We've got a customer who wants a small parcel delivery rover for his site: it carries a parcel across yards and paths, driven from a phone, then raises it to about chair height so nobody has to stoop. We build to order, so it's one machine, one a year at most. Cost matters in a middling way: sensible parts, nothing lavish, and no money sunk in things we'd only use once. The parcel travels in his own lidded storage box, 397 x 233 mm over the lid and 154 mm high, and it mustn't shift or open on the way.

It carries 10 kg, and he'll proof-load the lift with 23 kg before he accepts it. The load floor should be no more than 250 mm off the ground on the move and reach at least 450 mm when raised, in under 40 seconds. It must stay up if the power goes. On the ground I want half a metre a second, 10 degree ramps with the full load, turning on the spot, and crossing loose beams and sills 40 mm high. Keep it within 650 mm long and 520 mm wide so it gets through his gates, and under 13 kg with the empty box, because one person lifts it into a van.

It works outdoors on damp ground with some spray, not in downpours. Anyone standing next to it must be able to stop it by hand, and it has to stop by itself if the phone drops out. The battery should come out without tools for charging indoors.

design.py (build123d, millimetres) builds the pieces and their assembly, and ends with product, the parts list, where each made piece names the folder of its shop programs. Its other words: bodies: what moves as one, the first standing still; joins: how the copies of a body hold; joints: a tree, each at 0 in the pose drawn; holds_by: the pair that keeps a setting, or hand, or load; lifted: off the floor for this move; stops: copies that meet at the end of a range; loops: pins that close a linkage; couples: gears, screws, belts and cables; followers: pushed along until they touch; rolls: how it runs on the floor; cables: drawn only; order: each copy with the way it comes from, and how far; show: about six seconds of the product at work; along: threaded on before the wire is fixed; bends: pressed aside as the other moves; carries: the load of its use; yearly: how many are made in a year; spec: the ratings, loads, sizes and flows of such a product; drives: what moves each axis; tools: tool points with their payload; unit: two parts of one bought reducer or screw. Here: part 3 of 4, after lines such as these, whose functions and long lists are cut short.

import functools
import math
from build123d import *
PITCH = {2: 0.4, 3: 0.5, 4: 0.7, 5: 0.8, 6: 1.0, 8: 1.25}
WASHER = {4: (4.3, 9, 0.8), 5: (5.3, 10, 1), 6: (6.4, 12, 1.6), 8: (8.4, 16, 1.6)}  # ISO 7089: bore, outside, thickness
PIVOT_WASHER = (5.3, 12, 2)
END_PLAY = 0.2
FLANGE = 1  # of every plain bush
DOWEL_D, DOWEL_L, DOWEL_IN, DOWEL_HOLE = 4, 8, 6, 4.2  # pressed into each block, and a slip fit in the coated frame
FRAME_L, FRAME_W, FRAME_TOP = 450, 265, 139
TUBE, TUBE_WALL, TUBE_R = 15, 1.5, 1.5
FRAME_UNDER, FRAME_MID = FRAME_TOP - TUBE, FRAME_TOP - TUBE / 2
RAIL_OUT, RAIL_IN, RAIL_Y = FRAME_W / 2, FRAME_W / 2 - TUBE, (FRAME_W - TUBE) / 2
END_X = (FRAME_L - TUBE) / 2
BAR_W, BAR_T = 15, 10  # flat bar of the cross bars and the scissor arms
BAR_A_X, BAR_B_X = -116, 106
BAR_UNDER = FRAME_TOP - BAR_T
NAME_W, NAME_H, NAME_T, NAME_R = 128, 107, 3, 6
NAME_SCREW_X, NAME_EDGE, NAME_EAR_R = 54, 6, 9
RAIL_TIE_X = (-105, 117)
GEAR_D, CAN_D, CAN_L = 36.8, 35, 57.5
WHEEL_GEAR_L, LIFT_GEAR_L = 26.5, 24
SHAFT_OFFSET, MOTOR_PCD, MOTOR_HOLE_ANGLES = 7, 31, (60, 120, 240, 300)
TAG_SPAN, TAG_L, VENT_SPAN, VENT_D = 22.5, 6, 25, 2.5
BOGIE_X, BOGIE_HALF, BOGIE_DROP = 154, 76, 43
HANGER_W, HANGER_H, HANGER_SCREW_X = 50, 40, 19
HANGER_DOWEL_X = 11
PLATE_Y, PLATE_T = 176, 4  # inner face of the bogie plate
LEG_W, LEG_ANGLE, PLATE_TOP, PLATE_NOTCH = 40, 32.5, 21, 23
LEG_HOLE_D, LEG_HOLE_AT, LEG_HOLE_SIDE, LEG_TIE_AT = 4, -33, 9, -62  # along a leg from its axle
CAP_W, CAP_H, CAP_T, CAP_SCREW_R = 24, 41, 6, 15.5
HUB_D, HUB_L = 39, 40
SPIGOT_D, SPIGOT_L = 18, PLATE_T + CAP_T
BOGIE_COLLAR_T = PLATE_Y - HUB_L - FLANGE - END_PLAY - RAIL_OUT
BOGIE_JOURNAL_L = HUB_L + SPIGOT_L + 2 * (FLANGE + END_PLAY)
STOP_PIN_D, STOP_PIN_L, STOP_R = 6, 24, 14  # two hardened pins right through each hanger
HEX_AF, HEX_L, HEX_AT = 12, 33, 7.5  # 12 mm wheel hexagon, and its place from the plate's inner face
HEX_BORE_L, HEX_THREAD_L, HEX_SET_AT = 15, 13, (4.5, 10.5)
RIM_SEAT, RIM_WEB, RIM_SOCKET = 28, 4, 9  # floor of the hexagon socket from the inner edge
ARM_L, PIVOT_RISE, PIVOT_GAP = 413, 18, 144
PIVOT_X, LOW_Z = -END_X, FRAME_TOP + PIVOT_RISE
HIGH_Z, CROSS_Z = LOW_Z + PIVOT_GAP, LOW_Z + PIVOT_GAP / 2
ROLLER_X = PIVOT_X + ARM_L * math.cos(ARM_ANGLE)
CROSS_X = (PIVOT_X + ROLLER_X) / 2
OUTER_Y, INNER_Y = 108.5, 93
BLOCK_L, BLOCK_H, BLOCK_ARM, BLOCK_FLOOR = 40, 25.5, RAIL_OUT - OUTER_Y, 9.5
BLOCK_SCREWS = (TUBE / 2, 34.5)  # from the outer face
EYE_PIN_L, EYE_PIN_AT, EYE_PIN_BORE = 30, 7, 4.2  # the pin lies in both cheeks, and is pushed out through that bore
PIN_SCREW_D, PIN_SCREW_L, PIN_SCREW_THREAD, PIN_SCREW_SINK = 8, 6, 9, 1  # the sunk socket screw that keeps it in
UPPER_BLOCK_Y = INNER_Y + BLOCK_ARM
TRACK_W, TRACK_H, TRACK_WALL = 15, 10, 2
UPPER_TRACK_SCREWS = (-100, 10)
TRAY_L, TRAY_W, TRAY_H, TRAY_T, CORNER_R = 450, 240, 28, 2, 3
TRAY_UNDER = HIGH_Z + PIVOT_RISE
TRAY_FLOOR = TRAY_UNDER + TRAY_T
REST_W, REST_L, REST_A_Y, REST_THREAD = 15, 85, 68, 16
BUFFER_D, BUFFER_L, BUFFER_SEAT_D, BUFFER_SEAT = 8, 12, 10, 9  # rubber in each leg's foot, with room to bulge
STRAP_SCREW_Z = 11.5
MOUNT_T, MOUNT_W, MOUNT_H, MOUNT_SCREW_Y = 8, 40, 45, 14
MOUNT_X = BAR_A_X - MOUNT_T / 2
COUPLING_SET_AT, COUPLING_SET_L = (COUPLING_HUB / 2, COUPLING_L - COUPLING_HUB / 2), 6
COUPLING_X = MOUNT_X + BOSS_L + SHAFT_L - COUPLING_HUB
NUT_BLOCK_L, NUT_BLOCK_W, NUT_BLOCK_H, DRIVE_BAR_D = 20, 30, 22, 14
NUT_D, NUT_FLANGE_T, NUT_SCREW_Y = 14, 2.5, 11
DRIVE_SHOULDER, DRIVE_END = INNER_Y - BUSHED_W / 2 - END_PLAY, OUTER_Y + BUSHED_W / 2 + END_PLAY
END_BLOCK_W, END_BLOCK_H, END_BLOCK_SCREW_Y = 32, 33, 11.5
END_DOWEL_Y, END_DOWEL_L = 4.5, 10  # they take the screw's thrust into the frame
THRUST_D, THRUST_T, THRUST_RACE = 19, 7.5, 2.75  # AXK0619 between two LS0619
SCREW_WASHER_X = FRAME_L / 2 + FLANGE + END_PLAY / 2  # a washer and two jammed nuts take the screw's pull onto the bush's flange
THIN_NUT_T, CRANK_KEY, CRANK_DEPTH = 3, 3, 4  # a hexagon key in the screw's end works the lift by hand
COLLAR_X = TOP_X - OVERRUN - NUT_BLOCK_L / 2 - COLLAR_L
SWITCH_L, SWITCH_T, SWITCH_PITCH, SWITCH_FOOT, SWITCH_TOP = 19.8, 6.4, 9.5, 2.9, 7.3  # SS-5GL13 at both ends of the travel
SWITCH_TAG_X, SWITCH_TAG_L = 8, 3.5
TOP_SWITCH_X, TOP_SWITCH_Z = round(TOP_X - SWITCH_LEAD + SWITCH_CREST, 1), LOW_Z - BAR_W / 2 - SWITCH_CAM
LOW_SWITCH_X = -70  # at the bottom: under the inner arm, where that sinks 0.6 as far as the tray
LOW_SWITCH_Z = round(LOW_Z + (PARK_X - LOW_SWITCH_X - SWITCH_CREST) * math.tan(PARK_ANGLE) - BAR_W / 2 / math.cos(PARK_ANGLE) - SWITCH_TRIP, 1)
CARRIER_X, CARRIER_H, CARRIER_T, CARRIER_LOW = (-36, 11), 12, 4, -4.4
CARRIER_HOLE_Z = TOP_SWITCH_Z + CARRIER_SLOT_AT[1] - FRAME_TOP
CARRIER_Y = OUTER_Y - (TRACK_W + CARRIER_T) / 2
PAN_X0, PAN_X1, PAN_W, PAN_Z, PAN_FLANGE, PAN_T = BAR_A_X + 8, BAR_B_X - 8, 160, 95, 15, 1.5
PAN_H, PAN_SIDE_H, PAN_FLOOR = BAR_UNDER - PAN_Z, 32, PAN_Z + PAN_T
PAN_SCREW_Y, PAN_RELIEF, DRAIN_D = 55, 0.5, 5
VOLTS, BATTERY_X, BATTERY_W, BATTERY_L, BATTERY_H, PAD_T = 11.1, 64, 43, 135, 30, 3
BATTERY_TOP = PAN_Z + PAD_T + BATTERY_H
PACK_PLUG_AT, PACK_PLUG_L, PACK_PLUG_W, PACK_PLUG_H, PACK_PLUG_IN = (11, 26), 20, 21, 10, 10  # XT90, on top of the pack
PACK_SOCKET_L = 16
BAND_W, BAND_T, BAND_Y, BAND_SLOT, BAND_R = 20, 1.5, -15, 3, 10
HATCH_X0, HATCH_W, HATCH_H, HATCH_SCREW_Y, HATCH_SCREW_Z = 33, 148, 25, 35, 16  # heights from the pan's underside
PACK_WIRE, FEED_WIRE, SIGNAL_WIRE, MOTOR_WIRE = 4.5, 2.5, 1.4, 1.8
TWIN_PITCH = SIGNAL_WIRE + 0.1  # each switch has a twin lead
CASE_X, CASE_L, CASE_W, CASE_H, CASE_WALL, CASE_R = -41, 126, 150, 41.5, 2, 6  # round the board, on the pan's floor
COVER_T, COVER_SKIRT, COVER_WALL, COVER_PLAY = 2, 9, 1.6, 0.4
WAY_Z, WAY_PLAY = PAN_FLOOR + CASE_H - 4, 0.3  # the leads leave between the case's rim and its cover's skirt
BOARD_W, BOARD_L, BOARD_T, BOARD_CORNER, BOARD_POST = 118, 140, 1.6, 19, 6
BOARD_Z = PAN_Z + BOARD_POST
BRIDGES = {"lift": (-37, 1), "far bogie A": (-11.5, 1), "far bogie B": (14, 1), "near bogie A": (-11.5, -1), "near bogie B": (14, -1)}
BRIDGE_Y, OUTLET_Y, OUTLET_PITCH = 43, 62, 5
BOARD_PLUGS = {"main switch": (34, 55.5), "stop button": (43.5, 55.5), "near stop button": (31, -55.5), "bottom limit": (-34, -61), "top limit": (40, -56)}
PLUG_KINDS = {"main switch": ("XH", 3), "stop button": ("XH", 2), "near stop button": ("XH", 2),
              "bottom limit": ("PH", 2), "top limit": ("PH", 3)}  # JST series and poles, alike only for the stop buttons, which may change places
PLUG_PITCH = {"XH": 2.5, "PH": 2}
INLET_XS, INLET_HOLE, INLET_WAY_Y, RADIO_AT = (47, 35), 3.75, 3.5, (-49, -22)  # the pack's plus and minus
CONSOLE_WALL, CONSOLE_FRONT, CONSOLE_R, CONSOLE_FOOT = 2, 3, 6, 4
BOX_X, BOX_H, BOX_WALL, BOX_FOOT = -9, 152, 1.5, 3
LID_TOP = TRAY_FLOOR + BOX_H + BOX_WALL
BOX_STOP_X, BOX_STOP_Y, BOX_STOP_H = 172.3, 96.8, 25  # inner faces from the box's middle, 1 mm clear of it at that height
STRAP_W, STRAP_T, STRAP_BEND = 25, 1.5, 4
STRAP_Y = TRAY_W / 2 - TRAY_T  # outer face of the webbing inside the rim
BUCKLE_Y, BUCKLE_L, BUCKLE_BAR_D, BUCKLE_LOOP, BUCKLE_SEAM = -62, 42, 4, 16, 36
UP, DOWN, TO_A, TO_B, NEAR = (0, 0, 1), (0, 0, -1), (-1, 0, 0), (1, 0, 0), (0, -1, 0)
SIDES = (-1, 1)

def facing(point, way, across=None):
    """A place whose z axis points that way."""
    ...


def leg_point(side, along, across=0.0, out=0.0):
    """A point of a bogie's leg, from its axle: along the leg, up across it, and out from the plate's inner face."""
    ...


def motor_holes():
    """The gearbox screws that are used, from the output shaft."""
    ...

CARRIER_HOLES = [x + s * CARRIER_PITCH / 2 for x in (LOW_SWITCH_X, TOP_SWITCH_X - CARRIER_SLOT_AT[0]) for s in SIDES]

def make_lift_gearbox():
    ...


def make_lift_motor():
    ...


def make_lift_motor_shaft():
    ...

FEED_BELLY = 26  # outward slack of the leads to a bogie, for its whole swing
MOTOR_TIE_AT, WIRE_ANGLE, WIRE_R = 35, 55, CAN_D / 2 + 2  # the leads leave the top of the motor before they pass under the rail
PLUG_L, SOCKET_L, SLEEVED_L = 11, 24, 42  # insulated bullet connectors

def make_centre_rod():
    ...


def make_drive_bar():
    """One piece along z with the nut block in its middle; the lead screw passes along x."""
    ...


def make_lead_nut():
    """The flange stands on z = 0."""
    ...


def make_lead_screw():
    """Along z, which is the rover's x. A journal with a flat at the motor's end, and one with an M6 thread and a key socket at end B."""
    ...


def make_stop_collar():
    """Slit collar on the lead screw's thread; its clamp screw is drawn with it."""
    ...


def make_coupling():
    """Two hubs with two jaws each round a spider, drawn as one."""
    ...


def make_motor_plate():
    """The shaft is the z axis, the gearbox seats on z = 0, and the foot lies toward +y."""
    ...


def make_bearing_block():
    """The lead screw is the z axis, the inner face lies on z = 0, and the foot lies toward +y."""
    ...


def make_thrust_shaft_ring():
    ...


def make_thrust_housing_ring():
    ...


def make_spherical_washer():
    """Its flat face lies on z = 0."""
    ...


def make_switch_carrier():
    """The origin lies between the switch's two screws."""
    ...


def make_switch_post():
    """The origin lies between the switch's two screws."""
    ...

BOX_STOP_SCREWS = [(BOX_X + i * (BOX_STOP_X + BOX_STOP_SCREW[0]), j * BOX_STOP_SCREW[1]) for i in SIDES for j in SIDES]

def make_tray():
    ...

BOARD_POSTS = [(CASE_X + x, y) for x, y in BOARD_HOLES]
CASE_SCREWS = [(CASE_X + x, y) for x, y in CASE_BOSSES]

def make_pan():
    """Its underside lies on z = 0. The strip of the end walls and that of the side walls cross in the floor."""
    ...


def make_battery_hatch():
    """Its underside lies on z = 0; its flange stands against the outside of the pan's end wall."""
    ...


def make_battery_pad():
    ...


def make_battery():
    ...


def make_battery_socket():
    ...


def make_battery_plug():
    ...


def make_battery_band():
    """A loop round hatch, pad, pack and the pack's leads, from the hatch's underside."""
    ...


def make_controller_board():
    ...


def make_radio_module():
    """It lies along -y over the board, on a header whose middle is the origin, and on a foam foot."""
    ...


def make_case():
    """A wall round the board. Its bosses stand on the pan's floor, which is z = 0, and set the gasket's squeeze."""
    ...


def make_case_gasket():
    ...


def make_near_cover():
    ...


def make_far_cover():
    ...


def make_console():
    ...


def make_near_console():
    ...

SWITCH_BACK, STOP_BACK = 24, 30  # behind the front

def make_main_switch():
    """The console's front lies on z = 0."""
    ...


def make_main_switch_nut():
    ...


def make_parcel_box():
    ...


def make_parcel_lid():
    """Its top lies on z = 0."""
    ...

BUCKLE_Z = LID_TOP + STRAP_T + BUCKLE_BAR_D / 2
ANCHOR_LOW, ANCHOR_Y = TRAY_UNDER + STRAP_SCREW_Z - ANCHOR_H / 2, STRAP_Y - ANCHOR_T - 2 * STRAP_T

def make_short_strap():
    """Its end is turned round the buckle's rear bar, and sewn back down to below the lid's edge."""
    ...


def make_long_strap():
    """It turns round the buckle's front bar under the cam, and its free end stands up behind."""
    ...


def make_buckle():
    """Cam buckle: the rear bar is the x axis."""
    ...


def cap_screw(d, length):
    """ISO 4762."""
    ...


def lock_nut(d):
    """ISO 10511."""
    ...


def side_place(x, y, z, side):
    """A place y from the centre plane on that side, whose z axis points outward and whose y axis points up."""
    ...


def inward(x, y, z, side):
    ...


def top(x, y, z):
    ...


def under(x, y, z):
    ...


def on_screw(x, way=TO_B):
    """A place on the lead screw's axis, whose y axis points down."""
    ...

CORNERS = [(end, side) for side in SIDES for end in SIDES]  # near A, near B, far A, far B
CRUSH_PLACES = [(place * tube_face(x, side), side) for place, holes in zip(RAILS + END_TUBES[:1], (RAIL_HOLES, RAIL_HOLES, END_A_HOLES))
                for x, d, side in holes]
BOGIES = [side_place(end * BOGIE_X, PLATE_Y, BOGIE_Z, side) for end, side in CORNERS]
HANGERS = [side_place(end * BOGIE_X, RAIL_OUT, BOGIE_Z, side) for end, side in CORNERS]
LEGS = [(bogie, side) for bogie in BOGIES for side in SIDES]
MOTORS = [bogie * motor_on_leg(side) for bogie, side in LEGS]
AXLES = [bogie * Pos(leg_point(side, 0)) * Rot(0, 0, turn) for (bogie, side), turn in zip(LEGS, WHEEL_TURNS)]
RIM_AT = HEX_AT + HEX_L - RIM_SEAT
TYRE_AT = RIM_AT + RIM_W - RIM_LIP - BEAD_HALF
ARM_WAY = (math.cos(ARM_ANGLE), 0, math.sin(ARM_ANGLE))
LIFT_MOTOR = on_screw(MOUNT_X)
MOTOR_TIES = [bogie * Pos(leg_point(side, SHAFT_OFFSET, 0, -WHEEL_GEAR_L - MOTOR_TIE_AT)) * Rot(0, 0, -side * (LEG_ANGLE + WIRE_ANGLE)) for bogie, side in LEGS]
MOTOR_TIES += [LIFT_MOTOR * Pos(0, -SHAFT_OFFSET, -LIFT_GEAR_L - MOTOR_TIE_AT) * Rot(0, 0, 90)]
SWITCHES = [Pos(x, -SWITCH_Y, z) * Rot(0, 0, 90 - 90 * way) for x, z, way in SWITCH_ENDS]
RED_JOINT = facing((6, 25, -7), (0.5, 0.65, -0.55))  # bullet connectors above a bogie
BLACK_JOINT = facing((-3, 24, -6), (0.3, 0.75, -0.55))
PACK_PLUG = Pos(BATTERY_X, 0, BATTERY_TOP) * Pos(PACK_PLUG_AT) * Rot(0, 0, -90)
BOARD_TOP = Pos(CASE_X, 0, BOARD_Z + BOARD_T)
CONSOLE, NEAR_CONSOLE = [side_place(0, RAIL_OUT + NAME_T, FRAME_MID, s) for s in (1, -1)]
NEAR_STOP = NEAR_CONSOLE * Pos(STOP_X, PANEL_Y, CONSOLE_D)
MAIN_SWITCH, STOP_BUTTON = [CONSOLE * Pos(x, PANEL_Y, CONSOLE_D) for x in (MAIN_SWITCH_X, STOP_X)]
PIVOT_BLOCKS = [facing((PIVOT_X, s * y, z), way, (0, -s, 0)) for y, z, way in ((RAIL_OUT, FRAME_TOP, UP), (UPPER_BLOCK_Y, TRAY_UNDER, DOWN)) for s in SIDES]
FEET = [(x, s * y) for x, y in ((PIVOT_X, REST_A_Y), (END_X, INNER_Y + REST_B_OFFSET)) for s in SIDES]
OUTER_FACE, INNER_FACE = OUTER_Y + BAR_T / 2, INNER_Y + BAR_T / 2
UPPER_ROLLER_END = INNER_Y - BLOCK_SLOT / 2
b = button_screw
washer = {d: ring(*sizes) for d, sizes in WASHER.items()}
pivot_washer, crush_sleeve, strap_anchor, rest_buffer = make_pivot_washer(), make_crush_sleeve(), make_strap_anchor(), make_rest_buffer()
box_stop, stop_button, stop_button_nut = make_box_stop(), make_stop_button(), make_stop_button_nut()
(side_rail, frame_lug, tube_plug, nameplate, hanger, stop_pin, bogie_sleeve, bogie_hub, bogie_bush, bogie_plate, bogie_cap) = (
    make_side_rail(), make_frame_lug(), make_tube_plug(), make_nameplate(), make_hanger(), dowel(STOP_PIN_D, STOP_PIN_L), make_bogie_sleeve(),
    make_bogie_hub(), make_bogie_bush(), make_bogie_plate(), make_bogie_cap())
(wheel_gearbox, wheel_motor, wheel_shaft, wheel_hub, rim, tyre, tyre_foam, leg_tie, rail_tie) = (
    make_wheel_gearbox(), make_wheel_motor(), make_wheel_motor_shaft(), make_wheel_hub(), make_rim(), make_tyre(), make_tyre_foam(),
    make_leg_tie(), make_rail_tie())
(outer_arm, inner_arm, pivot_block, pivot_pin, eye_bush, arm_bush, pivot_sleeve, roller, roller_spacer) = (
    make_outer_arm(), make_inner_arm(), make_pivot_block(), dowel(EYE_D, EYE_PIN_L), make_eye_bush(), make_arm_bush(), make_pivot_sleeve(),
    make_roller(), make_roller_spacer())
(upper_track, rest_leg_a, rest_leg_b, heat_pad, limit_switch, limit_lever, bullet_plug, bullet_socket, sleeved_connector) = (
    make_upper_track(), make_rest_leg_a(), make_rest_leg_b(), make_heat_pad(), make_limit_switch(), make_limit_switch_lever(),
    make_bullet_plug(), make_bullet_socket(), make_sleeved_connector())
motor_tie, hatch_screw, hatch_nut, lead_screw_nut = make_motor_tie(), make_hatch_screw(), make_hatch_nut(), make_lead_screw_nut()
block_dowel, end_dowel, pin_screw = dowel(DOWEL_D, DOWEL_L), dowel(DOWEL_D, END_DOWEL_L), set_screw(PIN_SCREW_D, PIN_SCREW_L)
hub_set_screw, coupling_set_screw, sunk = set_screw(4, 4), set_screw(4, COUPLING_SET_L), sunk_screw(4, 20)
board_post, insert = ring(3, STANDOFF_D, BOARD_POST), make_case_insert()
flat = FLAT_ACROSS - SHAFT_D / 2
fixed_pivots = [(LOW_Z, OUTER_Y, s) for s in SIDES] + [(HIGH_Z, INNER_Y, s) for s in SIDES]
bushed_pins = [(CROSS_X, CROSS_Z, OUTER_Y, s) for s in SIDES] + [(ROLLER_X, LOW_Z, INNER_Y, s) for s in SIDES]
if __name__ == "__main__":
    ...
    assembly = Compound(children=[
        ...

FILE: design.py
        side_place(LOW_SWITCH_X, CARRIER_Y, LOW_SWITCH_Z, -1) * make_switch_post(),  # Switch post-1
        inward(TOP_SWITCH_X, CARRIER_Y, TOP_SWITCH_Z, -1) * make_switch_carrier(),  # Switch carrier-1
        *[inward(x, CARRIER_Y - CARRIER_T / 2, FRAME_TOP + CARRIER_HOLE_Z, -1) * cap_screw(2, 6) for x in CARRIER_HOLES],  # Carrier screw, thread lock
        *[side_place(0, RAIL_OUT, FRAME_MID, s) * nameplate for s in SIDES],  # Nameplate
        *[side_place(e * NAME_SCREW_X, RAIL_OUT + NAME_T + CONSOLE_FOOT, FRAME_MID, s) * b(5, 30) for e, s in CORNERS],  # Console screw
        *[inward(e * NAME_SCREW_X, RAIL_IN, FRAME_MID, s) * washer[5] for e, s in CORNERS],  # Nameplate washer
        *[inward(e * NAME_SCREW_X, RAIL_IN - WASHER[5][2], FRAME_MID, s) * lock_nut(5) for e, s in CORNERS],  # Nameplate nut
        CONSOLE * make_console(),  # Console-1
        NEAR_CONSOLE * make_near_console(),  # Near console-1
        MAIN_SWITCH * make_main_switch(),  # Main switch-1
        MAIN_SWITCH * under(0, 0, -CONSOLE_FRONT) * make_main_switch_nut(),  # Main switch nut-1
        *[place * stop_button for place in (STOP_BUTTON, NEAR_STOP)],  # Stop button
        *[place * under(0, 0, -CONSOLE_FRONT) * stop_button_nut for place in (STOP_BUTTON, NEAR_STOP)],  # Stop button nut
        *[Pos(x, s * RAIL_Y, FRAME_MID + FEED_WIRE / 2 + 0.2) * rail_tie for s in SIDES for x in RAIL_TIE_X],  # Rail tie
        # bogie pivots
        *[place * hanger for place in HANGERS],  # Hanger
        *[top(e * BOGIE_X + k * HANGER_SCREW_X, s * RAIL_Y, FRAME_TOP) * b(5, 25) for e, s in CORNERS for k in SIDES],  # Hanger screw, thread lock
        *[top(e * BOGIE_X + k * HANGER_DOWEL_X, s * RAIL_Y, FRAME_UNDER - DOWEL_IN) * block_dowel for e, s in CORNERS for k in SIDES],  # Hanger dowel
        *[place * Pos(k * STOP_R, 0, -TUBE) * stop_pin for place in HANGERS for k in SIDES],  # Stop pin
        *[place * bogie_sleeve for place in HANGERS],  # Bogie sleeve
        *[place * Pos(0, 0, BOGIE_COLLAR_T + BOGIE_JOURNAL_L) * washer[8] for place in HANGERS],  # Bogie washer
        *[place * under(0, 0, -TUBE) * washer[8] for place in HANGERS],  # Bogie washer
        *[place * Pos(0, 0, BOGIE_COLLAR_T + BOGIE_JOURNAL_L + WASHER[8][2]) * b(8, 85) for place in HANGERS],  # Bogie bolt
        *[place * under(0, 0, -TUBE - WASHER[8][2]) * lock_nut(8) for place in HANGERS],  # Bogie nut
        # bogies
        *[place * bogie_hub for place in BOGIES],  # Bogie hub
        *[place * end * bogie_bush for place in BOGIES for end in (top(0, 0, SPIGOT_L), under(0, 0, -HUB_L))],  # Bogie bush
        *[place * bogie_plate for place in BOGIES],  # Bogie plate
        *[place * Pos(0, 0, PLATE_T) * bogie_cap for place in BOGIES],  # Bogie cap
        *[place * Pos(0, k * CAP_SCREW_R, SPIGOT_L) * washer[4] for place in BOGIES for k in SIDES],  # Cap washer
        *[place * Pos(0, k * CAP_SCREW_R, SPIGOT_L + WASHER[4][2]) * cap_screw(4, 20) for place in BOGIES for k in SIDES],  # Cap screw, thread lock
        *[place * wheel_gearbox for place in MOTORS],  # Wheel gearbox
        *[place * Pos(0, -SHAFT_OFFSET, -WHEEL_GEAR_L) * wheel_motor for place in MOTORS],  # Wheel motor
        *[place * Pos(x, y, PLATE_T) * cap_screw(3, 8) for place in MOTORS for x, y in motor_holes()],  # Wheel motor screw, thread lock
        *[p * Pos(leg_point(k, LEG_TIE_AT, MOTOR_WIRE / 2 + 0.2, PLATE_T / 2)) * Rot(0, 0, -k * LEG_ANGLE) * leg_tie for p, k in LEGS],  # Leg tie
        *[place * motor_tie for place in MOTOR_TIES],  # Motor tie
        *[place * RED_JOINT * bullet_plug for place in BOGIES],  # Bullet plug
        *[place * RED_JOINT * Pos(0, 0, PLUG_L) * bullet_socket for place in BOGIES],  # Bullet socket
        *[place * BLACK_JOINT * sleeved_connector for place in BOGIES],  # Sleeved connector
        # wheels
        *[place * wheel_shaft for place in AXLES],  # Wheel motor shaft
        *[place * Pos(0, 0, HEX_AT) * wheel_hub for place in AXLES],  # Wheel hub
        *[place * facing((0, flat + 4, HEX_AT + z), (0, 1, 0)) * hub_set_screw for place in AXLES for z in HEX_SET_AT],  # Hub set screw, thread lock
        *[place * Pos(0, 0, RIM_AT) * rim for place in AXLES],  # Rim
        *[place * Pos(0, 0, TYRE_AT) * tyre for place in AXLES],  # Tyre
        *[place * Pos(0, 0, TYRE_AT) * tyre_foam for place in AXLES],  # Tyre foam
        *[place * Pos(0, 0, HEX_AT + HEX_L + RIM_WEB) * washer[6] for place in AXLES],  # Wheel washer
        *[place * Pos(0, 0, HEX_AT + HEX_L + RIM_WEB + WASHER[6][2]) * b(6, 16) for place in AXLES],  # Wheel screw, thread lock
        # scissor
        *[place * pivot_block for place in PIVOT_BLOCKS],  # Pivot block
        *[place * under(BLOCK_ARM, 0, DOWEL_IN) * block_dowel for place in PIVOT_BLOCKS],  # Block dowel
        *[under(PIVOT_X, s * (RAIL_OUT - y), FRAME_UNDER) * cap_screw(4, 22) for s in SIDES for y in BLOCK_SCREWS],  # Block screw, thread lock
        *[place * facing((EYE_PIN_AT, 0, PIVOT_RISE), TO_B) * pivot_pin for place in PIVOT_BLOCKS],  # Pivot pin
        *[place * facing((EYE_PIN_AT - PIN_SCREW_L, 0, PIVOT_RISE), TO_A) * pin_screw for place in PIVOT_BLOCKS],  # Pin screw, thread lock
        *[facing((PIVOT_X, s * OUTER_Y, LOW_Z), (0, -1, 0), ARM_WAY) * outer_arm for s in SIDES],  # Outer arm
        *[facing((PIVOT_X, s * INNER_Y, HIGH_Z), (0, -1, 0), (ARM_WAY[0], 0, -ARM_WAY[2])) * inner_arm for s in SIDES],  # Inner arm
        *[facing((PIVOT_X, s * y + k * BAR_T / 2, z), (0, k, 0)) * eye_bush for z, y, s in fixed_pivots for k in SIDES],  # Eye bush
        *[facing((x, s * y + k * BAR_T / 2, z), (0, k, 0)) * arm_bush for x, z, y, s in bushed_pins for k in SIDES],  # Arm bush
        side_place(CROSS_X, 0, CROSS_Z, -1) * make_centre_rod(),  # Centre rod-1
        *[side_place(CROSS_X, INNER_FACE, CROSS_Z, s) * pivot_sleeve for s in SIDES],  # Pivot sleeve

        *[inward(ROLLER_X, OUTER_FACE - BAR_T, HIGH_Z, s) * pivot_sleeve for s in SIDES],  # Pivot sleeve
        *[side_place(CROSS_X, DRIVE_END, CROSS_Z, s) * pivot_washer for s in SIDES],  # Pivot washer
        *[side_place(ROLLER_X, DRIVE_END, LOW_Z, s) * pivot_washer for s in SIDES],  # Pivot washer
        *[side_place(ROLLER_X, OUTER_FACE, HIGH_Z, s) * pivot_washer for s in SIDES],  # Pivot washer
        *[inward(ROLLER_X, UPPER_ROLLER_END, HIGH_Z, s) * pivot_washer for s in SIDES],  # Pivot washer
        *[side_place(CROSS_X, DRIVE_END + PIVOT_WASHER[2], CROSS_Z, s) * b(5, 40) for s in SIDES],  # Centre screw, thread lock
        *[side_place(ROLLER_X, DRIVE_END + PIVOT_WASHER[2], LOW_Z, s) * b(5, 12) for s in SIDES],  # Roller screw, thread lock
        *[side_place(ROLLER_X, OUTER_FACE + PIVOT_WASHER[2], HIGH_Z, s) * b(5, 40) for s in SIDES],  # Roller bolt
        *[inward(ROLLER_X, UPPER_ROLLER_END - PIVOT_WASHER[2], HIGH_Z, s) * lock_nut(5) for s in SIDES],  # Roller nut
        *[side_place(ROLLER_X, y, z, s) * roller for y, z in ((OUTER_Y, LOW_Z), (INNER_Y, HIGH_Z)) for s in SIDES],  # Roller
        *[side_place(ROLLER_X, INNER_FACE + FLANGE + END_PLAY, LOW_Z, s) * roller_spacer for s in SIDES],  # Roller spacer
        # lift drive
        side_place(ROLLER_X, 0, LOW_Z, -1) * make_drive_bar(),  # Drive bar-1
        on_screw(ROLLER_X + NUT_BLOCK_L / 2) * make_lead_nut(),  # Lead nut-1
        *[on_screw(ROLLER_X + NUT_BLOCK_L / 2 + NUT_FLANGE_T) * Pos(s * NUT_SCREW_Y, 0) * b(3, 8) for s in SIDES],  # Lead nut screw, thread lock
        on_screw(0) * Rot(0, 0, 180) * make_lead_screw(),  # Lead screw-1
        on_screw(COUPLING_X) * Rot(0, 0, 180) * make_coupling(),  # Coupling-1
        *[top(COUPLING_X + x, 0, LOW_Z + flat + COUPLING_SET_L) * coupling_set_screw for x in COUPLING_SET_AT],  # Coupling set screw, thread lock
        LIFT_MOTOR * make_motor_plate(),  # Motor plate-1
        *[under(BAR_A_X, s * MOUNT_SCREW_Y, BAR_UNDER) * sunk for s in SIDES],  # Motor plate screw, thread lock
        LIFT_MOTOR * make_lift_gearbox(),  # Lift gearbox-1
        LIFT_MOTOR * Pos(0, -SHAFT_OFFSET, -LIFT_GEAR_L) * make_lift_motor(),  # Lift motor-1
        LIFT_MOTOR * Rot(0, 0, 180) * make_lift_motor_shaft(),  # Lift motor shaft-1
        *[LIFT_MOTOR * Pos(x, y, MOUNT_T) * cap_screw(3, 12) for x, y in motor_holes()],  # Lift motor screw, thread lock
        on_screw(END_X - TUBE / 2) * make_bearing_block(),  # Bearing block-1
        *[under(END_X, s * END_BLOCK_SCREW_Y, FRAME_UNDER) * cap_screw(5, 22) for s in SIDES],  # Bearing block screw, thread lock
        on_screw(END_X - TUBE / 2) * make_thrust_shaft_ring(),  # Thrust shaft ring-1
        on_screw(END_X - TUBE / 2 + THRUST_T - THRUST_RACE) * make_thrust_housing_ring(),  # Thrust housing ring-1
        on_screw(END_X - TUBE / 2 + THRUST_T) * make_spherical_washer(),  # Spherical washer-1
        on_screw(FRAME_L / 2) * eye_bush,  # Screw bush-1
        on_screw(SCREW_WASHER_X) * washer[6],  # Lead screw washer-1
        *[on_screw(SCREW_WASHER_X + WASHER[6][2] + k * THIN_NUT_T) * lead_screw_nut for k in range(2)],  # Jam nut, thread lock
        *[under(END_X, s * END_DOWEL_Y, FRAME_TOP + DOWEL_IN) * end_dowel for s in SIDES],  # Bearing block dowel
        on_screw(COLLAR_X) * make_stop_collar(),  # Stop collar-1
        # tray
        Pos(0, 0, TRAY_UNDER) * make_tray(),  # Tray-1
        *[under(0, s * INNER_Y, TRAY_UNDER) * upper_track for s in SIDES],  # Upper track
        *[top(x, s * INNER_Y, TRAY_FLOOR) * b(3, 10) for s in SIDES for x in UPPER_TRACK_SCREWS],  # Upper track bolt
        *[under(x, s * INNER_Y, TRAY_UNDER - TRACK_WALL) * lock_nut(3) for s in SIDES for x in UPPER_TRACK_SCREWS],  # Upper track nut
        *[top(PIVOT_X, s * (UPPER_BLOCK_Y - y), TRAY_FLOOR) * b(4, 8) for s in SIDES for y in BLOCK_SCREWS],  # Tray block screw, thread lock
        *[Pos(PIVOT_X, s * REST_A_Y, TRAY_UNDER) * rest_leg_a for s in SIDES],  # Rest leg A
        *[Pos(END_X, s * INNER_Y, TRAY_UNDER - TRACK_WALL) * Rot(0, 0, 90 - 90 * s) * rest_leg_b for s in SIDES],  # Rest leg B
        *[top(x, s * y, TRAY_FLOOR) * b(6, 16) for x, y in ((PIVOT_X, REST_A_Y), (END_X, INNER_Y)) for s in SIDES],  # Rest leg screw, thread lock
        *[top(x, y, TRAY_UNDER - REST_L + BUFFER_SEAT) * rest_buffer for x, y in FEET],  # Rest buffer
        *[Pos(BOX_X + s * BOX_STOP_X, 0, TRAY_FLOOR) * Rot(0, 0, 90 - 90 * s) * box_stop for s in SIDES],  # Box stop
        *[top(x, y, TRAY_FLOOR + TRAY_T) * b(4, 10) for x, y in BOX_STOP_SCREWS],  # Box stop bolt
        *[under(x, y, TRAY_UNDER) * lock_nut(4) for x, y in BOX_STOP_SCREWS],  # Box stop nut
        # pan and electrics
        Pos(0, 0, PAN_Z) * make_pan(),  # Pan-1
        *[under(x, s * PAN_SCREW_Y, BAR_UNDER - PAN_T) * b(4, 10) for x in (BAR_A_X, BAR_B_X) for s in SIDES],  # Pan screw, thread lock
        *[Pos(x, y, PAN_Z) * board_post for x, y in BOARD_POSTS],  # Board standoff
        *[Pos(CASE_X + x, s * BRIDGE_Y, PAN_FLOOR) * heat_pad for x, s in BRIDGES.values()],  # Heat pad
        Pos(CASE_X, 0, BOARD_Z) * make_controller_board(),  # Controller board-1
        *[top(x, y, BOARD_Z + BOARD_T) * b(3, 6) for x, y in BOARD_POSTS],  # Board screw, thread lock
        BOARD_TOP * Pos(RADIO_AT) * make_radio_module(),  # Radio module-1
        Pos(CASE_X, 0, PAN_FLOOR) * make_case_gasket(),  # Case gasket-1
        Pos(CASE_X, 0, PAN_FLOOR) * make_case(),  # Case-1
        *[place * insert for x, y in CASE_SCREWS for place in (under(x, y, PAN_FLOOR), top(x, y, PAN_FLOOR + CASE_H))],  # Case insert
        *[under(x, y, PAN_Z) * b(3, 8) for x, y in CASE_SCREWS],  # Case screw, nylon patch
        Pos(CASE_X, 0, PAN_FLOOR) * make_near_cover(),  # Near cover-1
        Pos(CASE_X, 0, PAN_FLOOR) * make_far_cover(),  # Far cover-1
        *[top(x, y, PAN_FLOOR + CASE_H + COVER_T) * b(3, 8) for x, y in CASE_SCREWS],  # Case screw, nylon patch
        *[facing((PAN_X1 - PAN_T, s * HATCH_SCREW_Y, PAN_Z + HATCH_SCREW_Z), TO_A) * hatch_nut for s in SIDES],  # Hatch nut
        Pos(0, 0, PAN_Z - PAN_T) * make_battery_hatch(),  # Battery hatch-1
        *[facing((PAN_X1 + PAN_T, s * HATCH_SCREW_Y, PAN_Z + HATCH_SCREW_Z), TO_B) * hatch_screw for s in SIDES],  # Hatch screw, nylon patch
        Pos(BATTERY_X, 0, PAN_Z) * make_battery_pad(),  # Battery pad-1
        Pos(BATTERY_X, 0, PAN_Z + PAD_T) * make_battery(),  # Battery-1
        PACK_PLUG * make_battery_socket(),  # Battery socket-1
        PACK_PLUG * make_battery_plug(),  # Battery plug-1
        Pos(BATTERY_X, BAND_Y, PAN_Z - PAN_T) * make_battery_band(),  # Battery band-1
        # parcel
        Pos(BOX_X, 0, TRAY_FLOOR) * make_parcel_box(),  # Parcel box-1
        Pos(BOX_X, 0, LID_TOP) * make_parcel_lid(),  # Parcel lid-1
        Pos(0, 0, 0) * make_short_strap(),  # Short strap-1
        Pos(0, 0, 0) * make_long_strap(),  # Long strap-1
        Pos(0, BUCKLE_Y, BUCKLE_Z) * make_buckle(),  # Buckle-1
        *[inward(0, STRAP_Y - STRAP_T, TRAY_UNDER + STRAP_SCREW_Z, s) * strap_anchor for s in SIDES],  # Strap anchor
        *[side_place(0, TRAY_W / 2, TRAY_UNDER + STRAP_SCREW_Z, s) * b(5, 16) for s in SIDES],  # Strap bolt
        *[inward(0, ANCHOR_Y, TRAY_UNDER + STRAP_SCREW_Z, s) * washer[5] for s in SIDES],  # Strap washer
        *[inward(0, ANCHOR_Y - WASHER[5][2], TRAY_UNDER + STRAP_SCREW_Z, s) * lock_nut(5) for s in SIDES],  # Strap nut
    ])

# ================================================================ harness
def lead(d, finish, *points):
    """A cable through (body, point) or (body, point, direction); without a direction it runs on between its neighbours."""
    through = []
    for k, (body, point, *way) in enumerate(points):
        here = Vector(point)
        before, after = Vector(points[max(k - 1, 0)][1]), Vector(points[min(k + 1, len(points) - 1)][1])
        way = Vector(way[0]) if way else sum(((b - a).normalized() for a, b in ((before, here), (here, after)) if (b - a).length), Vector())
        through.append([body, [round(v, 2) for v in here], [round(v, 3) for v in way.normalized()]])
    return {"d": d, "finish": finish, "through": through}


def at(place, point):
    return (place * Pos(point)).position


def toward(place, way):
    return at(place, way) - place.position


def from_board(d, x, y, out, aside=0.0):
    """The points of a lead that rises from the board, moves that far along the case's wall, and leaves through its notch."""
    foot, out, r = at(BOARD_TOP, (x, y, 0)), Vector(out), 3.2 * d
    wall = Vector(CASE_X + CASE_L / 2, y + aside, WAY_Z) if out.X else Vector(foot.X + aside, out.Y * CASE_W / 2, WAY_Z)
    bend = Vector(foot.X, wall.Y, WAY_Z - r) if out.X else Vector(wall.X, foot.Y, WAY_Z - r)
    return [("frame", foot, UP), ("frame", bend, UP), ("frame", wall - out, out), ("frame", wall + out * 2.5, out)]


def from_bridge(name, pole):
    x, side = BRIDGES[name]
    return from_board(FEED_WIRE, x + pole * side * OUTLET_PITCH / 2, side * OUTLET_Y, (0, side, 0))


def from_plug(name, pole):
    (x, y), pitch = BOARD_PLUGS[name], PLUG_PITCH[PLUG_KINDS[name][0]]
    return from_board(SIGNAL_WIRE, x + pole * pitch / 2, y, (0, math.copysign(1, y), 0), pole * (TWIN_PITCH - pitch) / 2)


RED, BLACK, WHITE, FAR = "#b3262b rubber", "black rubber", "white rubber", (0, 1, 0)
BOGIE_NAMES = ["near bogie A", "near bogie B", "far bogie A", "far bogie B"]


def pack_leads():
    """The pack's own leads, folded back along its top and under the band to its socket."""
    leads, z = [], BATTERY_TOP + PACK_WIRE / 2 + 0.1
    for finish, s in ((RED, 1), (BLACK, -1)):
        end = at(PACK_PLUG, (PACK_SOCKET_L, s * PACK_PLUG_W / 4, PACK_PLUG_H / 2))
        lane = PACK_PLUG.position.X - 2 + 2.5 * s
        leads.append(lead(PACK_WIRE, finish, ("frame", (lane, 4 - BATTERY_L / 2, BATTERY_TOP), (0, 1, 0.4)), ("frame", (lane, 18 - BATTERY_L / 2, z), FAR),
                          ("frame", (lane, BAND_Y + BAND_W / 2 - 4, z), FAR), ("frame", end, FAR)))
    return leads


def power_leads():
    """From the board to the XT90 plug, in a loop that lets the hatch down before it is unplugged."""
    leads = []
    for finish, x, s in zip((RED, BLACK), INLET_XS, (1, -1)):
        points = from_board(PACK_WIRE, x, 0, TO_B, s * INLET_WAY_Y)
        end, start = at(PACK_PLUG, (-PACK_PLUG_L, s * PACK_PLUG_W / 4, PACK_PLUG_H / 2)), points[-1][1]
        r = 16.5 - 2.5 * s
        lane = start.X + r
        leads.append(lead(PACK_WIRE, finish, *points, ("frame", (lane, start.Y + r, WAY_Z), FAR), ("frame", (lane, end.Y, WAY_Z), FAR),
                          ("frame", ((lane + end.X) / 2, end.Y + (end.X - lane) / 2, end.Z), TO_B), ("frame", end, NEAR)))
    return leads


def console_leads():
    """Under each side's rail, between the wheel motors, and up into its console."""
    leads, low, up = [], FRAME_UNDER - 3, RAIL_OUT + NAME_T + 4
    for name, place, back, r, side in (("main switch", MAIN_SWITCH, SWITCH_BACK, 5.3, 1), ("stop button", STOP_BUTTON, STOP_BACK, 7.3, 1),
                                       ("near stop button", NEAR_STOP, STOP_BACK, 7.3, -1)):
        for finish, pole in ((RED, -1), (BLACK, 1)):
            points, x = from_plug(name, pole), 0.7 * (CASE_X + BOARD_PLUGS[name][0]) + pole * TWIN_PITCH / 2
            leads.append(lead(SIGNAL_WIRE, finish, *points, ("frame", (points[-1][1].X, side * (RAIL_IN - 5), low), (0, side, 0)),
                              ("frame", (x, side * (up - 8), low), (0, side, 0)),
                              ("frame", (x, side * up, low + 8), UP), ("frame", at(place, (-1.5 * pole * side, 0.3 - r, 3 - back)), UP)))
    return leads


def limit_leads():
    """To the two outer tags of each switch."""
    leads = []
    bottom, upper = [at(place, (0, 0, -SWITCH_FOOT - SWITCH_TAG_L)) for place in SWITCHES]
    for finish, pole in ((RED, -1), (BLACK, 1)):
        low_way, top_way = from_plug("bottom limit", pole), from_plug("top limit", pole)
        low_tag, top_tag = bottom + Vector(pole * SWITCH_TAG_X, 0, 0), upper - Vector(pole * SWITCH_TAG_X, 0, 0)
        leads += [lead(SIGNAL_WIRE, finish, *low_way, ("frame", (low_way[-1][1].X + 2, bottom.Y, WAY_Z + 14), UP), ("frame", low_tag, UP)),
                  lead(SIGNAL_WIRE, finish, *top_way, ("frame", (CASE_X + BOARD_PLUGS["top limit"][0] + 13, upper.Y + 3 + pole, WAY_Z - 4 + pole), (1, 0, -0.3)),
                       ("frame", top_tag + Vector(-8, 0, pole - 8), TO_B), ("frame", top_tag, UP))]
    return leads


def lift_leads():
    """Over the motor bar, under the motor's tie and round to its tags."""
    leads, rear, middle = [], MOUNT_X - LIFT_GEAR_L - CAN_L - TAG_L + 2, LOW_Z + SHAFT_OFFSET
    for finish, s in ((RED, -1), (BLACK, 1)):
        points, tag, tie = from_bridge("lift", s), middle + s * TAG_SPAN / 2, MOTOR_TIES[-1].position.X
        start, r = points[-1][1], 11 + 2 * s
        leads.append(lead(FEED_WIRE, finish, *points, ("frame", (start.X - r, start.Y + r, WAY_Z + 3), (-1, 0, 0.25)),
                          ("frame", (BAR_A_X, start.Y + 2 * s, FRAME_TOP + 3), (-1, -0.9, 0.15)), ("frame", (tie + 8, WIRE_R + 0.5, middle + 1.3 * s), (-1, -0.1, 0)),
                          ("frame", (tie - 4, WIRE_R, middle + 1.3 * s), TO_A), ("frame", (rear + 8, WIRE_R, middle + 6 * s), (-1, 0, 0.4 * s)),
                          ("frame", (rear - 1, 10, tag), NEAR), ("frame", (rear, 0.25, tag), NEAR)))
    return leads


def feed_leads():
    """From a bogie's bridge over the track, along the rail under its tie, and in a slack loop to the connectors above the bogie."""
    leads, z, over = [], FRAME_TOP + FEED_WIRE / 2 + 0.2, FRAME_TOP + TRACK_H + FEED_WIRE
    for (end, side), bogie, body in zip(CORNERS, BOGIES, BOGIE_NAMES):
        for pole, joint, length in ((-1, RED_JOINT, PLUG_L + SOCKET_L), (1, BLACK_JOINT, SLEEVED_L)):
            points, tie, lane = from_bridge(body, pole), RAIL_TIE_X[end > 0], RAIL_Y + 0.5 - 1.5 * pole * side * end
            mouth, axis = at(bogie * joint, (0, 0, length)), toward(bogie * joint, UP)
            cross = points[0][1].X
            crest = mouth + axis * 9 + Vector(-end * 8, side * 4, 3)
            belly = (Vector(tie + end * 8, side * lane, z) + crest) / 2 + Vector(0, side * FEED_BELLY, 6)
            leads.append(lead(FEED_WIRE, WHITE, *points, ("frame", (cross, side * (OUTER_Y - TRACK_W / 2), over), (0, side, 0.15)),
                              ("frame", (cross + end * 2, side * (OUTER_Y + TRACK_W / 2 - 2), over), (0.4 * end, side, -0.1)),
                              ("frame", (cross + end * 26, side * lane, z + 1), (end, 0, -0.1)), ("frame", (tie, side * lane, z), (end, 0, 0)),
                              ("frame", belly), (body, crest), (body, mouth, -axis)))
    return leads


def motor_leads():
    """From the connectors along the top of each leg, under its tie, round to the motor's side, under the motor's tie, and to its tags."""
    leads, edge, back = [], LEG_W / 2 + MOTOR_WIRE / 2 + 0.2, -WHEEL_GEAR_L - CAN_L
    for k, (bogie, side) in enumerate(LEGS):
        body, along = BOGIE_NAMES[k // 2], Vector(leg_point(side, 1)) - Vector(leg_point(side, 0))
        down, rear = Vector(leg_point(side, 0)) - Vector(leg_point(side, 0, 1)), back - TAG_L + 2

        def on_can(angle, r, out):
            return leg_point(side, SHAFT_OFFSET + r * math.sin(math.radians(angle)), r * math.cos(math.radians(angle)), out)

        for finish, joint, out, s in ((RED, RED_JOINT, 3, 1), (BLACK, BLACK_JOINT, 1, -1)):
            turn, tag = WIRE_ANGLE + 3 * s, SHAFT_OFFSET + s * TAG_SPAN / 2
            points = [(joint.position, -toward(joint, UP)), ((side * 13, PLATE_TOP + 1.4, out - 1), (side, -0.25, 0.2)),
                      (leg_point(side, LEG_TIE_AT, edge, out), along), (leg_point(side, -4 + s, edge, out), along), (on_can(3 * s, edge, -10), DOWN),
                      (on_can(turn / 2, WIRE_R + 1, -26), Vector(on_can(turn, WIRE_R, -42)) - Vector(on_can(0, WIRE_R, -10))),
                      (on_can(turn, WIRE_R, -42), DOWN), (on_can(turn, WIRE_R, back + 2), DOWN),
                      (leg_point(side, tag + 2 * (1 - s), 7, rear - 1), down + along * (s - 1.5)), (leg_point(side, tag, 0.25, rear), down)]
            leads.append(lead(MOTOR_WIRE, finish, *[(body, at(bogie, p), toward(bogie, w)) for p, w in points]))
    return leads


# ================================================================ product
def copies(name, first, last=None):
    return [f"{name}-{k}" for k in range(first, (last or first) + 1)]


def share(name, each, k):
    """The copies that the k-th bogie, wheel or side has, from 0."""
    return copies(name, each * k + 1, each * (k + 1))


def made(name, material, finish, **more):
    return {name: {"folder": name.lower().replace(" ", "_"), "material": material, "finish": finish, **more}}


def bought(what, finish, material, **grams_of):
    return {name.replace("_", " "): {"bought": what, "finish": finish, "material": material, "grams": grams} for name, grams in grams_of.items()}


def standard(what, *names):
    return {name: {"bought": what, "finish": "stainless steel"} for name in names}


def put(names, way=None, travel=40, **more):
    return {"put": [names] if isinstance(names, str) else list(names), **({"from": list(way), "travel": travel} if way else {}), **more}


def both_sides(name, first, travel=40, each=1, inside=False):
    """The near side's copies, then the far side's, each from outside or from inside."""
    return [put(copies(name, first + each * k, first + each * k + each - 1), (0, -s if inside else s, 0), travel) for k, s in enumerate(SIDES)]


def bogie_steps(k):
    out, into = (0, CORNERS[k][1], 0), (0, -CORNERS[k][1], 0)
    steps = [put(share("Bogie hub", 1, k)), put(share("Bogie plate", 1, k), out, 20), put(share("Bogie cap", 1, k), out, 15),
             put(share("Cap washer", 2, k), out, 10), put(share("Cap screw, thread lock", 2, k), out, 30),
             put(f"Bogie bush-{2 * k + 1}", out, 20), put(f"Bogie bush-{2 * k + 2}", into, 20)]
    for w in (2 * k, 2 * k + 1):
        steps += [put(share("Wheel gearbox", 1, w) + share("Wheel motor", 1, w) + share("Wheel motor shaft", 1, w), into, 30),
                  put(share("Wheel motor screw, thread lock", 4, w), out, 15), put(share("Wheel hub", 1, w), out, 25),
                  put(share("Hub set screw, thread lock", 2, w), toward(AXLES[w], (0, 1, 0)), 10)]
    return [put(share("Bogie sleeve", 1, k), out, 15), {"group": BOGIE_NAMES[k], "steps": steps}, put("@" + BOGIE_NAMES[k], out, 110),
            put(f"Bogie washer-{k + 1}", out, 10), put(share("Bogie bolt", 1, k), out, 100),
            put(f"Bogie washer-{k + 5}", into, 22), put(share("Bogie nut", 1, k), into, 20)]


def wheel_steps(w):
    out = (0, CORNERS[w // 2][1], 0)
    tyre = [put(share("Rim", 1, w)), put(share("Tyre", 1, w) + share("Tyre foam", 1, w), (0, -out[1], 0), 50)]
    return [{"group": f"wheel {w + 1}", "steps": tyre}, put(f"@wheel {w + 1}", out, 50),
            put(share("Wheel washer", 1, w), out, 20), put(share("Wheel screw, thread lock", 1, w), out, 30)]


def arm_steps(name, k, eye, pin):
    """An arm with its four bushes pressed in."""
    steps = [put(f"{name}-{k + 1}"), put([f"Eye bush-{eye}", f"Arm bush-{pin}"], (0, -1, 0), 10), put([f"Eye bush-{eye + 1}", f"Arm bush-{pin + 1}"], (0, 1, 0), 10)]
    return [{"group": f"{name} {k + 1}".lower(), "steps": steps}, put(f"@{name} {k + 1}".lower(), (0, SIDES[k], 0), 40)]


def dowelled(block, *dowels):
    """A block with its pins pressed in, each lot given as (copies, the way they come from)."""
    return {"group": block.lower(), "steps": [put(block), *[put(names, way, 25) for names, way in dowels]]}


def upper_roller_steps(k):
    out, into = (0, SIDES[k], 0), (0, -SIDES[k], 0)
    return [put(f"Pivot sleeve-{k + 3}", into, 15), put(f"Roller-{k + 3}", into, 20), put(f"Pivot washer-{k + 5}", out, 10),
            put(f"Roller bolt-{k + 1}", out, 50), put(f"Pivot washer-{k + 7}", into, 15), put(f"Roller nut-{k + 1}", into, 15)]


SCISSOR_STEPS = [
    put("Drive bar-1"), put(["Lead nut-1", "Lead screw-1"], TO_B, 280), put(copies("Lead nut screw, thread lock", 1, 2), TO_B, 15),
    *arm_steps("Inner arm", 0, 5, 5), put("Centre rod-1", (0, 1, 0), 10), *arm_steps("Inner arm", 1, 7, 7), *both_sides("Pivot sleeve", 1, 15),
    *arm_steps("Outer arm", 0, 1, 1), *arm_steps("Outer arm", 1, 3, 3), *both_sides("Pivot washer", 1, 10), *both_sides("Centre screw, thread lock", 1, 50),
    *both_sides("Roller spacer", 1, 25), *both_sides("Roller", 1, 20), *both_sides("Pivot washer", 3, 10), *both_sides("Roller screw, thread lock", 1, 20),
    *upper_roller_steps(0), *upper_roller_steps(1), put(copies("Pivot block", 1, 2), TO_A, 25), put(copies("Block dowel", 1, 2), DOWN, 10),
    *both_sides("Pivot pin", 1, 45), *both_sides("Pin screw, thread lock", 1, 15),
    put("Stop collar-1", TO_A, 125), put("Coupling-1", TO_A, 20), put("Coupling set screw, thread lock-2", UP, 15),
    put(["Thrust shaft ring-1", "Thrust housing ring-1"], TO_B, 30), put("Spherical washer-1", TO_B, 25),
    dowelled("Bearing block-1", (copies("Bearing block dowel", 1, 2), DOWN), ("Screw bush-1", TO_B)), put("@bearing block-1", TO_B, 30),
    put("Lead screw washer-1", TO_B, 15), *[put(f"Jam nut, thread lock-{k}", TO_B, 15) for k in (1, 2)]]
TRAY_STEPS = [
    put("Tray-1"), put(copies("Upper track", 1, 2), DOWN, 20), put(copies("Upper track bolt", 1, 4), UP, 20), put(copies("Upper track nut", 1, 4), DOWN, 20),
    *[step for k in (3, 4) for step in (dowelled(f"Pivot block-{k}", (f"Block dowel-{k}", UP)), put(f"@pivot block-{k}", DOWN, 20))],
    put(copies("Tray block screw, thread lock", 1, 4), UP, 20),
    put(copies("Rest leg A", 1, 2) + copies("Rest leg B", 1, 2), DOWN, 20), put(copies("Rest leg screw, thread lock", 1, 4), UP, 25),
    put(copies("Rest buffer", 1, 4), DOWN, 15),
    put(copies("Box stop", 1, 2), UP, 20), put(copies("Box stop bolt", 1, 4), UP, 20), put(copies("Box stop nut", 1, 4), DOWN, 20)]
CONSOLE_STEPS = [put("Console-1"), put(["Main switch-1", "Stop button-1"], FAR, 35), put(["Main switch nut-1", "Stop button nut-1"], NEAR, 40)]
NEAR_STEPS = [put("Near console-1"), put("Stop button-2", NEAR, 35), put("Stop button nut-2", FAR, 40)]
CASE_STEPS = [put("Case-1"), *[put([f"Case insert-{k}" for k in range(first, 9, 2)], way, 10) for first, way in ((1, DOWN), (2, UP))]]
PAN_STEPS = [
    put("Pan-1"), put(copies("Board standoff", 1, len(BOARD_POSTS)), DOWN, 15), put(copies("Hatch nut", 1, 2), TO_A, 10),
    put(copies("Heat pad", 1, len(BRIDGES)), UP), put("Case gasket-1", UP),
    {"group": "board", "steps": [put("Controller board-1"), put("Radio module-1", UP, 10)]}, put("@board", UP),
    put(copies("Board screw, thread lock", 1, len(BOARD_POSTS)), UP),
    {"group": "case", "steps": CASE_STEPS}, put("@case", UP, 50), put(copies("Case screw, nylon patch", 1, 4), DOWN, 15),
    put("Near cover-1", UP, 20), put("Far cover-1", UP, 20), put(copies("Case screw, nylon patch", 5, 8), UP, 15)]
PACK_STEPS = [put("Battery hatch-1"), put("Battery pad-1", UP), put(["Battery-1", "Battery socket-1"], UP), put("Battery band-1", in_place="threaded"),
              put("Battery plug-1", FAR, 15)]
ORDER = [
    put("Side rail-1"), put(["End tube A-1", "End tube B-1"], (0, 1, 0), 20), put("Side rail-2", (0, 1, 0), 20), put(copies("Frame lug", 1, 4), DOWN, 15),
    put(copies("Tube plug", 1, 2), TO_B, 15),
    *[put([f"Crush sleeve-{k + 1}" for k, (place, side) in enumerate(CRUSH_PLACES) if side == way], way, 20) for way in (UP, DOWN, NEAR)],
    *both_sides("Nameplate", 1, 20), {"group": "console", "steps": CONSOLE_STEPS}, put("@console", FAR, 20),
    {"group": "near console", "steps": NEAR_STEPS}, put("@near console", NEAR, 20), *both_sides("Console screw", 1, 45, each=2),
    *both_sides("Nameplate washer", 1, 15, each=2, inside=True), *both_sides("Nameplate nut", 1, 15, each=2, inside=True),
    *[step for k, (end, side) in enumerate(CORNERS) for step in (
        dowelled(f"Hanger-{k + 1}", (share("Stop pin", 2, k), (0, side, 0)), (share("Hanger dowel", 2, k), UP)), put(f"@hanger-{k + 1}", DOWN, 20))],
    put(copies("Hanger screw, thread lock", 1, 8), UP), put(["Motor bar-1", "Cross bar-1"], UP, 20), put(copies("Cross bar bolt", 1, 2), UP, 30),
    put(copies("Frame nut", 3, 4), DOWN, 15),
    put(["Near track-1", "Far track-1"], UP, 20), put(copies("Track bolt A", 1, 2) + copies("Track bolt B", 1, 2), UP),
    put(copies("Frame nut", 1, 2) + copies("Frame nut", 5, 6), DOWN, 15),
    put(["Switch post-1", "Switch carrier-1"], UP, 20), put(copies("Carrier screw, thread lock", 1, 4), (0, 1, 0), 15),
    *[put([f"Limit switch-{k}", f"Limit switch lever-{k}"], UP, 20) for k in (1, 2)], put(copies("Limit switch screw", 1, 4), (0, 1, 0), 15),
    {"group": "scissor", "steps": SCISSOR_STEPS}, put("@scissor", UP, 60),
    put(copies("Block screw, thread lock", 1, 4) + copies("Bearing block screw, thread lock", 1, 2), DOWN, 30),
    {"group": "lift motor", "steps": [put("Motor plate-1"), put(["Lift gearbox-1", "Lift motor-1", "Lift motor shaft-1"], TO_A, 30),
                                      put(copies("Lift motor screw, thread lock", 1, 4), TO_B, 20)]},
    put("@lift motor", path=[[-16, 0, 0], [0, 0, 40]]), put(copies("Motor plate screw, thread lock", 1, 2), DOWN, 30), put("Coupling set screw, thread lock-1", UP, 15),
    {"group": "tray", "steps": TRAY_STEPS}, put("@tray", UP, 100), *both_sides("Pivot pin", 3, 45), *both_sides("Pin screw, thread lock", 3, 15),
    {"group": "pan", "steps": PAN_STEPS}, put("@pan", DOWN, 60), put(copies("Pan screw, thread lock", 1, 4), DOWN, 20),
    *[step for k in range(4) for step in bogie_steps(k)],
    *[put(copies(name, 1, 4), UP, 30) for name in ("Bullet plug", "Sleeved connector")],
    *[put(f"Bullet socket-{k + 1}", toward(bogie * RED_JOINT, UP), 10) for k, bogie in enumerate(BOGIES)],
    put(copies("Leg tie", 1, 8) + copies("Rail tie", 1, 4) + copies("Motor tie", 1, 9), in_place="tied"),
    *[step for w in range(8) for step in wheel_steps(w)],
    {"group": "pack", "steps": PACK_STEPS}, put("@pack", path=[[0, 0, -50], [260, 0, 0]]), put(copies("Hatch screw, nylon patch", 1, 2), TO_B, 15),
    put("Parcel box-1", UP), put("Parcel lid-1", UP), put("Buckle-1", UP), put("Short strap-1", in_place="threaded"), put("Long strap-1", in_place="threaded"),
    put(copies("Strap anchor", 1, 2), TO_A, 30), *both_sides("Strap bolt", 1, 20),
    *both_sides("Strap washer", 1, 9, inside=True),
    *[put(f"Strap nut-{k + 1}", path=[[0, -8 * s, 0], [-240, 6 * s, 0]]) for k, s in enumerate(SIDES)]]  # between the box stop's ear and the rim

ALUMINIUM, SHEET_ALUMINIUM, PROFILE_ALUMINIUM = "aluminium 6061-T6", "aluminium 5052-H32", "aluminium 6063-T6"
FRAME_STEEL, TURNING_STEEL, ACETAL = "structural steel S355", "free-cutting steel 11SMnPb30", "acetal (POM)"
BLACK_PAINT, BLACK_PLASTIC, CASE_GREY, BOX_BLUE = "#1c1b1f paint", "#1d1c1f plastic", "#3c3e43 plastic", "#7fc3d8 plastic"
WHEEL_MOTOR = "DC gear motor 37 mm 12 V, 150:1, 110 rpm, 3.4 N m, with suppression capacitors"
LIFT_GEARMOTOR = "DC gear motor 37 mm 12 V, 90:1, 180 rpm, 2.6 N m, with suppression capacitors"

PACK = "LiPo battery 3S 11.1 V 5 Ah 30C, with protection board, thermistor and XT90 socket"
LEAD_SCREW = "lead screw Tr10x2 with machined ends and bronze flange nut"
GEARBOX_THREADS = [{"male": False, "d": 3, "pitch": PITCH[3], "from": [x, y, 0], "to": [x, y, -6]} for x, y in motor_holes()]

PIECES = {
    **made("Side rail", FRAME_STEEL, BLACK_PAINT), **made("End tube A", FRAME_STEEL, BLACK_PAINT), **made("End tube B", FRAME_STEEL, BLACK_PAINT),
    **made("Frame lug", FRAME_STEEL, BLACK_PAINT), **made("Nameplate", "ABS", "#141316 plastic"),
    **{k: v for name in ("Motor bar", "Cross bar", "Hanger", "Bogie hub", "Outer arm", "Inner arm", "Pivot block", "Motor plate",
                         "Bearing block", "Rest leg A", "Rest leg B", "Switch post", "Switch carrier") for k, v in made(name, ALUMINIUM, "aluminium").items()},
    **{k: v for name in ("Near track", "Far track", "Upper track") for k, v in made(name, PROFILE_ALUMINIUM, "aluminium").items()},
    **{k: v for name in ("Bogie plate", "Tray", "Box stop", "Pan", "Battery hatch") for k, v in made(name, SHEET_ALUMINIUM, "aluminium").items()},
    **{k: v for name in ("Bogie sleeve", "Pivot sleeve", "Crush sleeve", "Pivot washer")
       for k, v in made(name, TURNING_STEEL, "zinc steel").items()},
    **made("Drive bar", "aluminium 7075-T6", "aluminium"), **made("Centre rod", "aluminium 7075-T6", "aluminium"),
    **made("Wheel hub", "brass C360", "brass"), **made("Rim", "PA12", BLACK_PLASTIC),
    **made("Bogie cap", ALUMINIUM, "#4a4a4d anodised aluminium"), **made("Roller", ACETAL, BLACK_PLASTIC), **made("Roller spacer", ACETAL, BLACK_PLASTIC),
    **made("Battery pad", "foam", "black foam"), **made("Controller board", "FR4", "green plastic"),
    **made("Case", "PA12", CASE_GREY), **made("Near cover", "PA12", CASE_GREY), **made("Far cover", "PA12", CASE_GREY),
    **made("Case gasket", "foam", "black foam"), **made("Console", "PA12", BLACK_PLASTIC), **made("Near console", "PA12", BLACK_PLASTIC), **made("Strap anchor", FRAME_STEEL, "zinc steel"),
    **bought(WHEEL_MOTOR, "zinc steel", "steel", Wheel_gearbox=105, Wheel_motor_shaft=10),
    **bought(WHEEL_MOTOR, "#3a3b42 paint", "steel", Wheel_motor=185),
    **bought(LIFT_GEARMOTOR, "zinc steel", "steel", Lift_gearbox=100, Lift_motor_shaft=10),
    **bought(LIFT_GEARMOTOR, "#3a3d4c paint", "steel", Lift_motor=185),
    **bought(LEAD_SCREW, "blackened steel", "steel", Lead_screw=156), **bought(LEAD_SCREW, "bronze", "bronze", Lead_nut=22),
    **bought("1/8 buggy tyre 116 x 43, mini-pin, with foam insert", "#27262a rubber", "rubber", Tyre=75),
    **bought("1/8 buggy tyre 116 x 43, mini-pin, with foam insert", "grey foam", "foam", Tyre_foam=6),
    **bought("jaw coupling 20 x 25, bores 6, 5 N m", "aluminium", "aluminium", Coupling=16),
    **bought("needle thrust bearing AXK0619 with two LS0619 rings, 6 x 19 x 7.5, 15.5 kN static", "steel", "steel", Thrust_shaft_ring=6.5, Thrust_housing_ring=5.5),
    **bought("DIN 6319 C spherical washer 8.4, hardened, greased", "blackened steel", "steel", Spherical_washer=2.5),
    **bought("threaded clamp collar Tr10x2, 24 x 9", "blackened steel", "steel", Stop_collar=24),
    **bought("ISO 8734 dowel pin 6 x 24, hardened stainless steel", "stainless steel", "stainless steel 420", Stop_pin=5.3),
    **bought("EPDM rubber cord 8 mm, 50 Shore A, cut 12 long", "black rubber", "rubber EPDM", Rest_buffer=0.7),
    **bought("DIN 464 knurled screw M4 x 8, nylon patch", "stainless steel", "stainless steel 303", **{"Hatch screw, nylon patch": 8}),
    **bought("thermal pad 20 x 20 x 5, 3 W/mK, self-adhesive", "#8d93a0 rubber", "silicone", Heat_pad=5.5),
    **bought("flanged plain bush 6 x 8 x 4, steel-backed PTFE", "zinc steel", "steel", Eye_bush=1.3, Screw_bush=1.3),
    **bought("flanged plain bush 8 x 10 x 5.5, steel-backed PTFE", "zinc steel", "steel", Arm_bush=1.8),
    **bought("flanged plain bush 12 x 14 x 12, steel-backed PTFE", "zinc steel", "steel", Bogie_bush=5),
    **bought("ribbed plug for square tube 15 x 15", "#55565c plastic", "HDPE", Tube_plug=1),
    **bought("cable tie 2.5 mm", BLACK_PLASTIC, "PA6", Leg_tie=0.3), **bought("cable tie 3.6 mm", BLACK_PLASTIC, "PA6", Rail_tie=0.4),
    **bought("cable tie 2.5 x 200 mm", BLACK_PLASTIC, "PA6", Motor_tie=0.4),
    **bought("insulated bullet plug 4 mm, 15 A", "#d8503c plastic", "PVC", Bullet_plug=1),
    **bought("insulated bullet socket 4 mm, 15 A", "#2458d0 plastic", "PVC", Bullet_socket=1.5),
    **bought("bullet connector pair 4 mm, 15 A, in shrink sleeve", "#303034 plastic", "PVC", Sleeved_connector=3),
    **bought("lever microswitch SS-5GL13, 30 V 4 A", BLACK_PLASTIC, "PBT", Limit_switch=1.6),
    **bought("lever microswitch SS-5GL13, 30 V 4 A", "stainless steel", "stainless spring steel 301", Limit_switch_lever=0.1),
    **bought("HC-05 Bluetooth serial module 5 V on a 6-pin header", "#1f4f9c plastic", "FR4", Radio_module=4),
    **bought("XT90 plug, 90 A", "#e8b81c plastic", "PA6", Battery_plug=7),
    **bought("latching push switch 12 mm, sealed, 30 V 2 A, with nut", "chrome", "steel", Main_switch=7, Main_switch_nut=1),
    **bought("latching emergency stop button 16 mm, head 30, sealed, 1 NC, 30 V 3 A, with nut", "#c8201c plastic", "PC", Stop_button=20, Stop_button_nut=1),
    **bought(PACK, "#232226 plastic", "lithium polymer", Battery=378),
    **bought(PACK, "#e8b81c plastic", "PA6", Battery_socket=7),
    **bought("hook-and-loop strap 20 mm", "black fabric", "fabric", Battery_band=4),
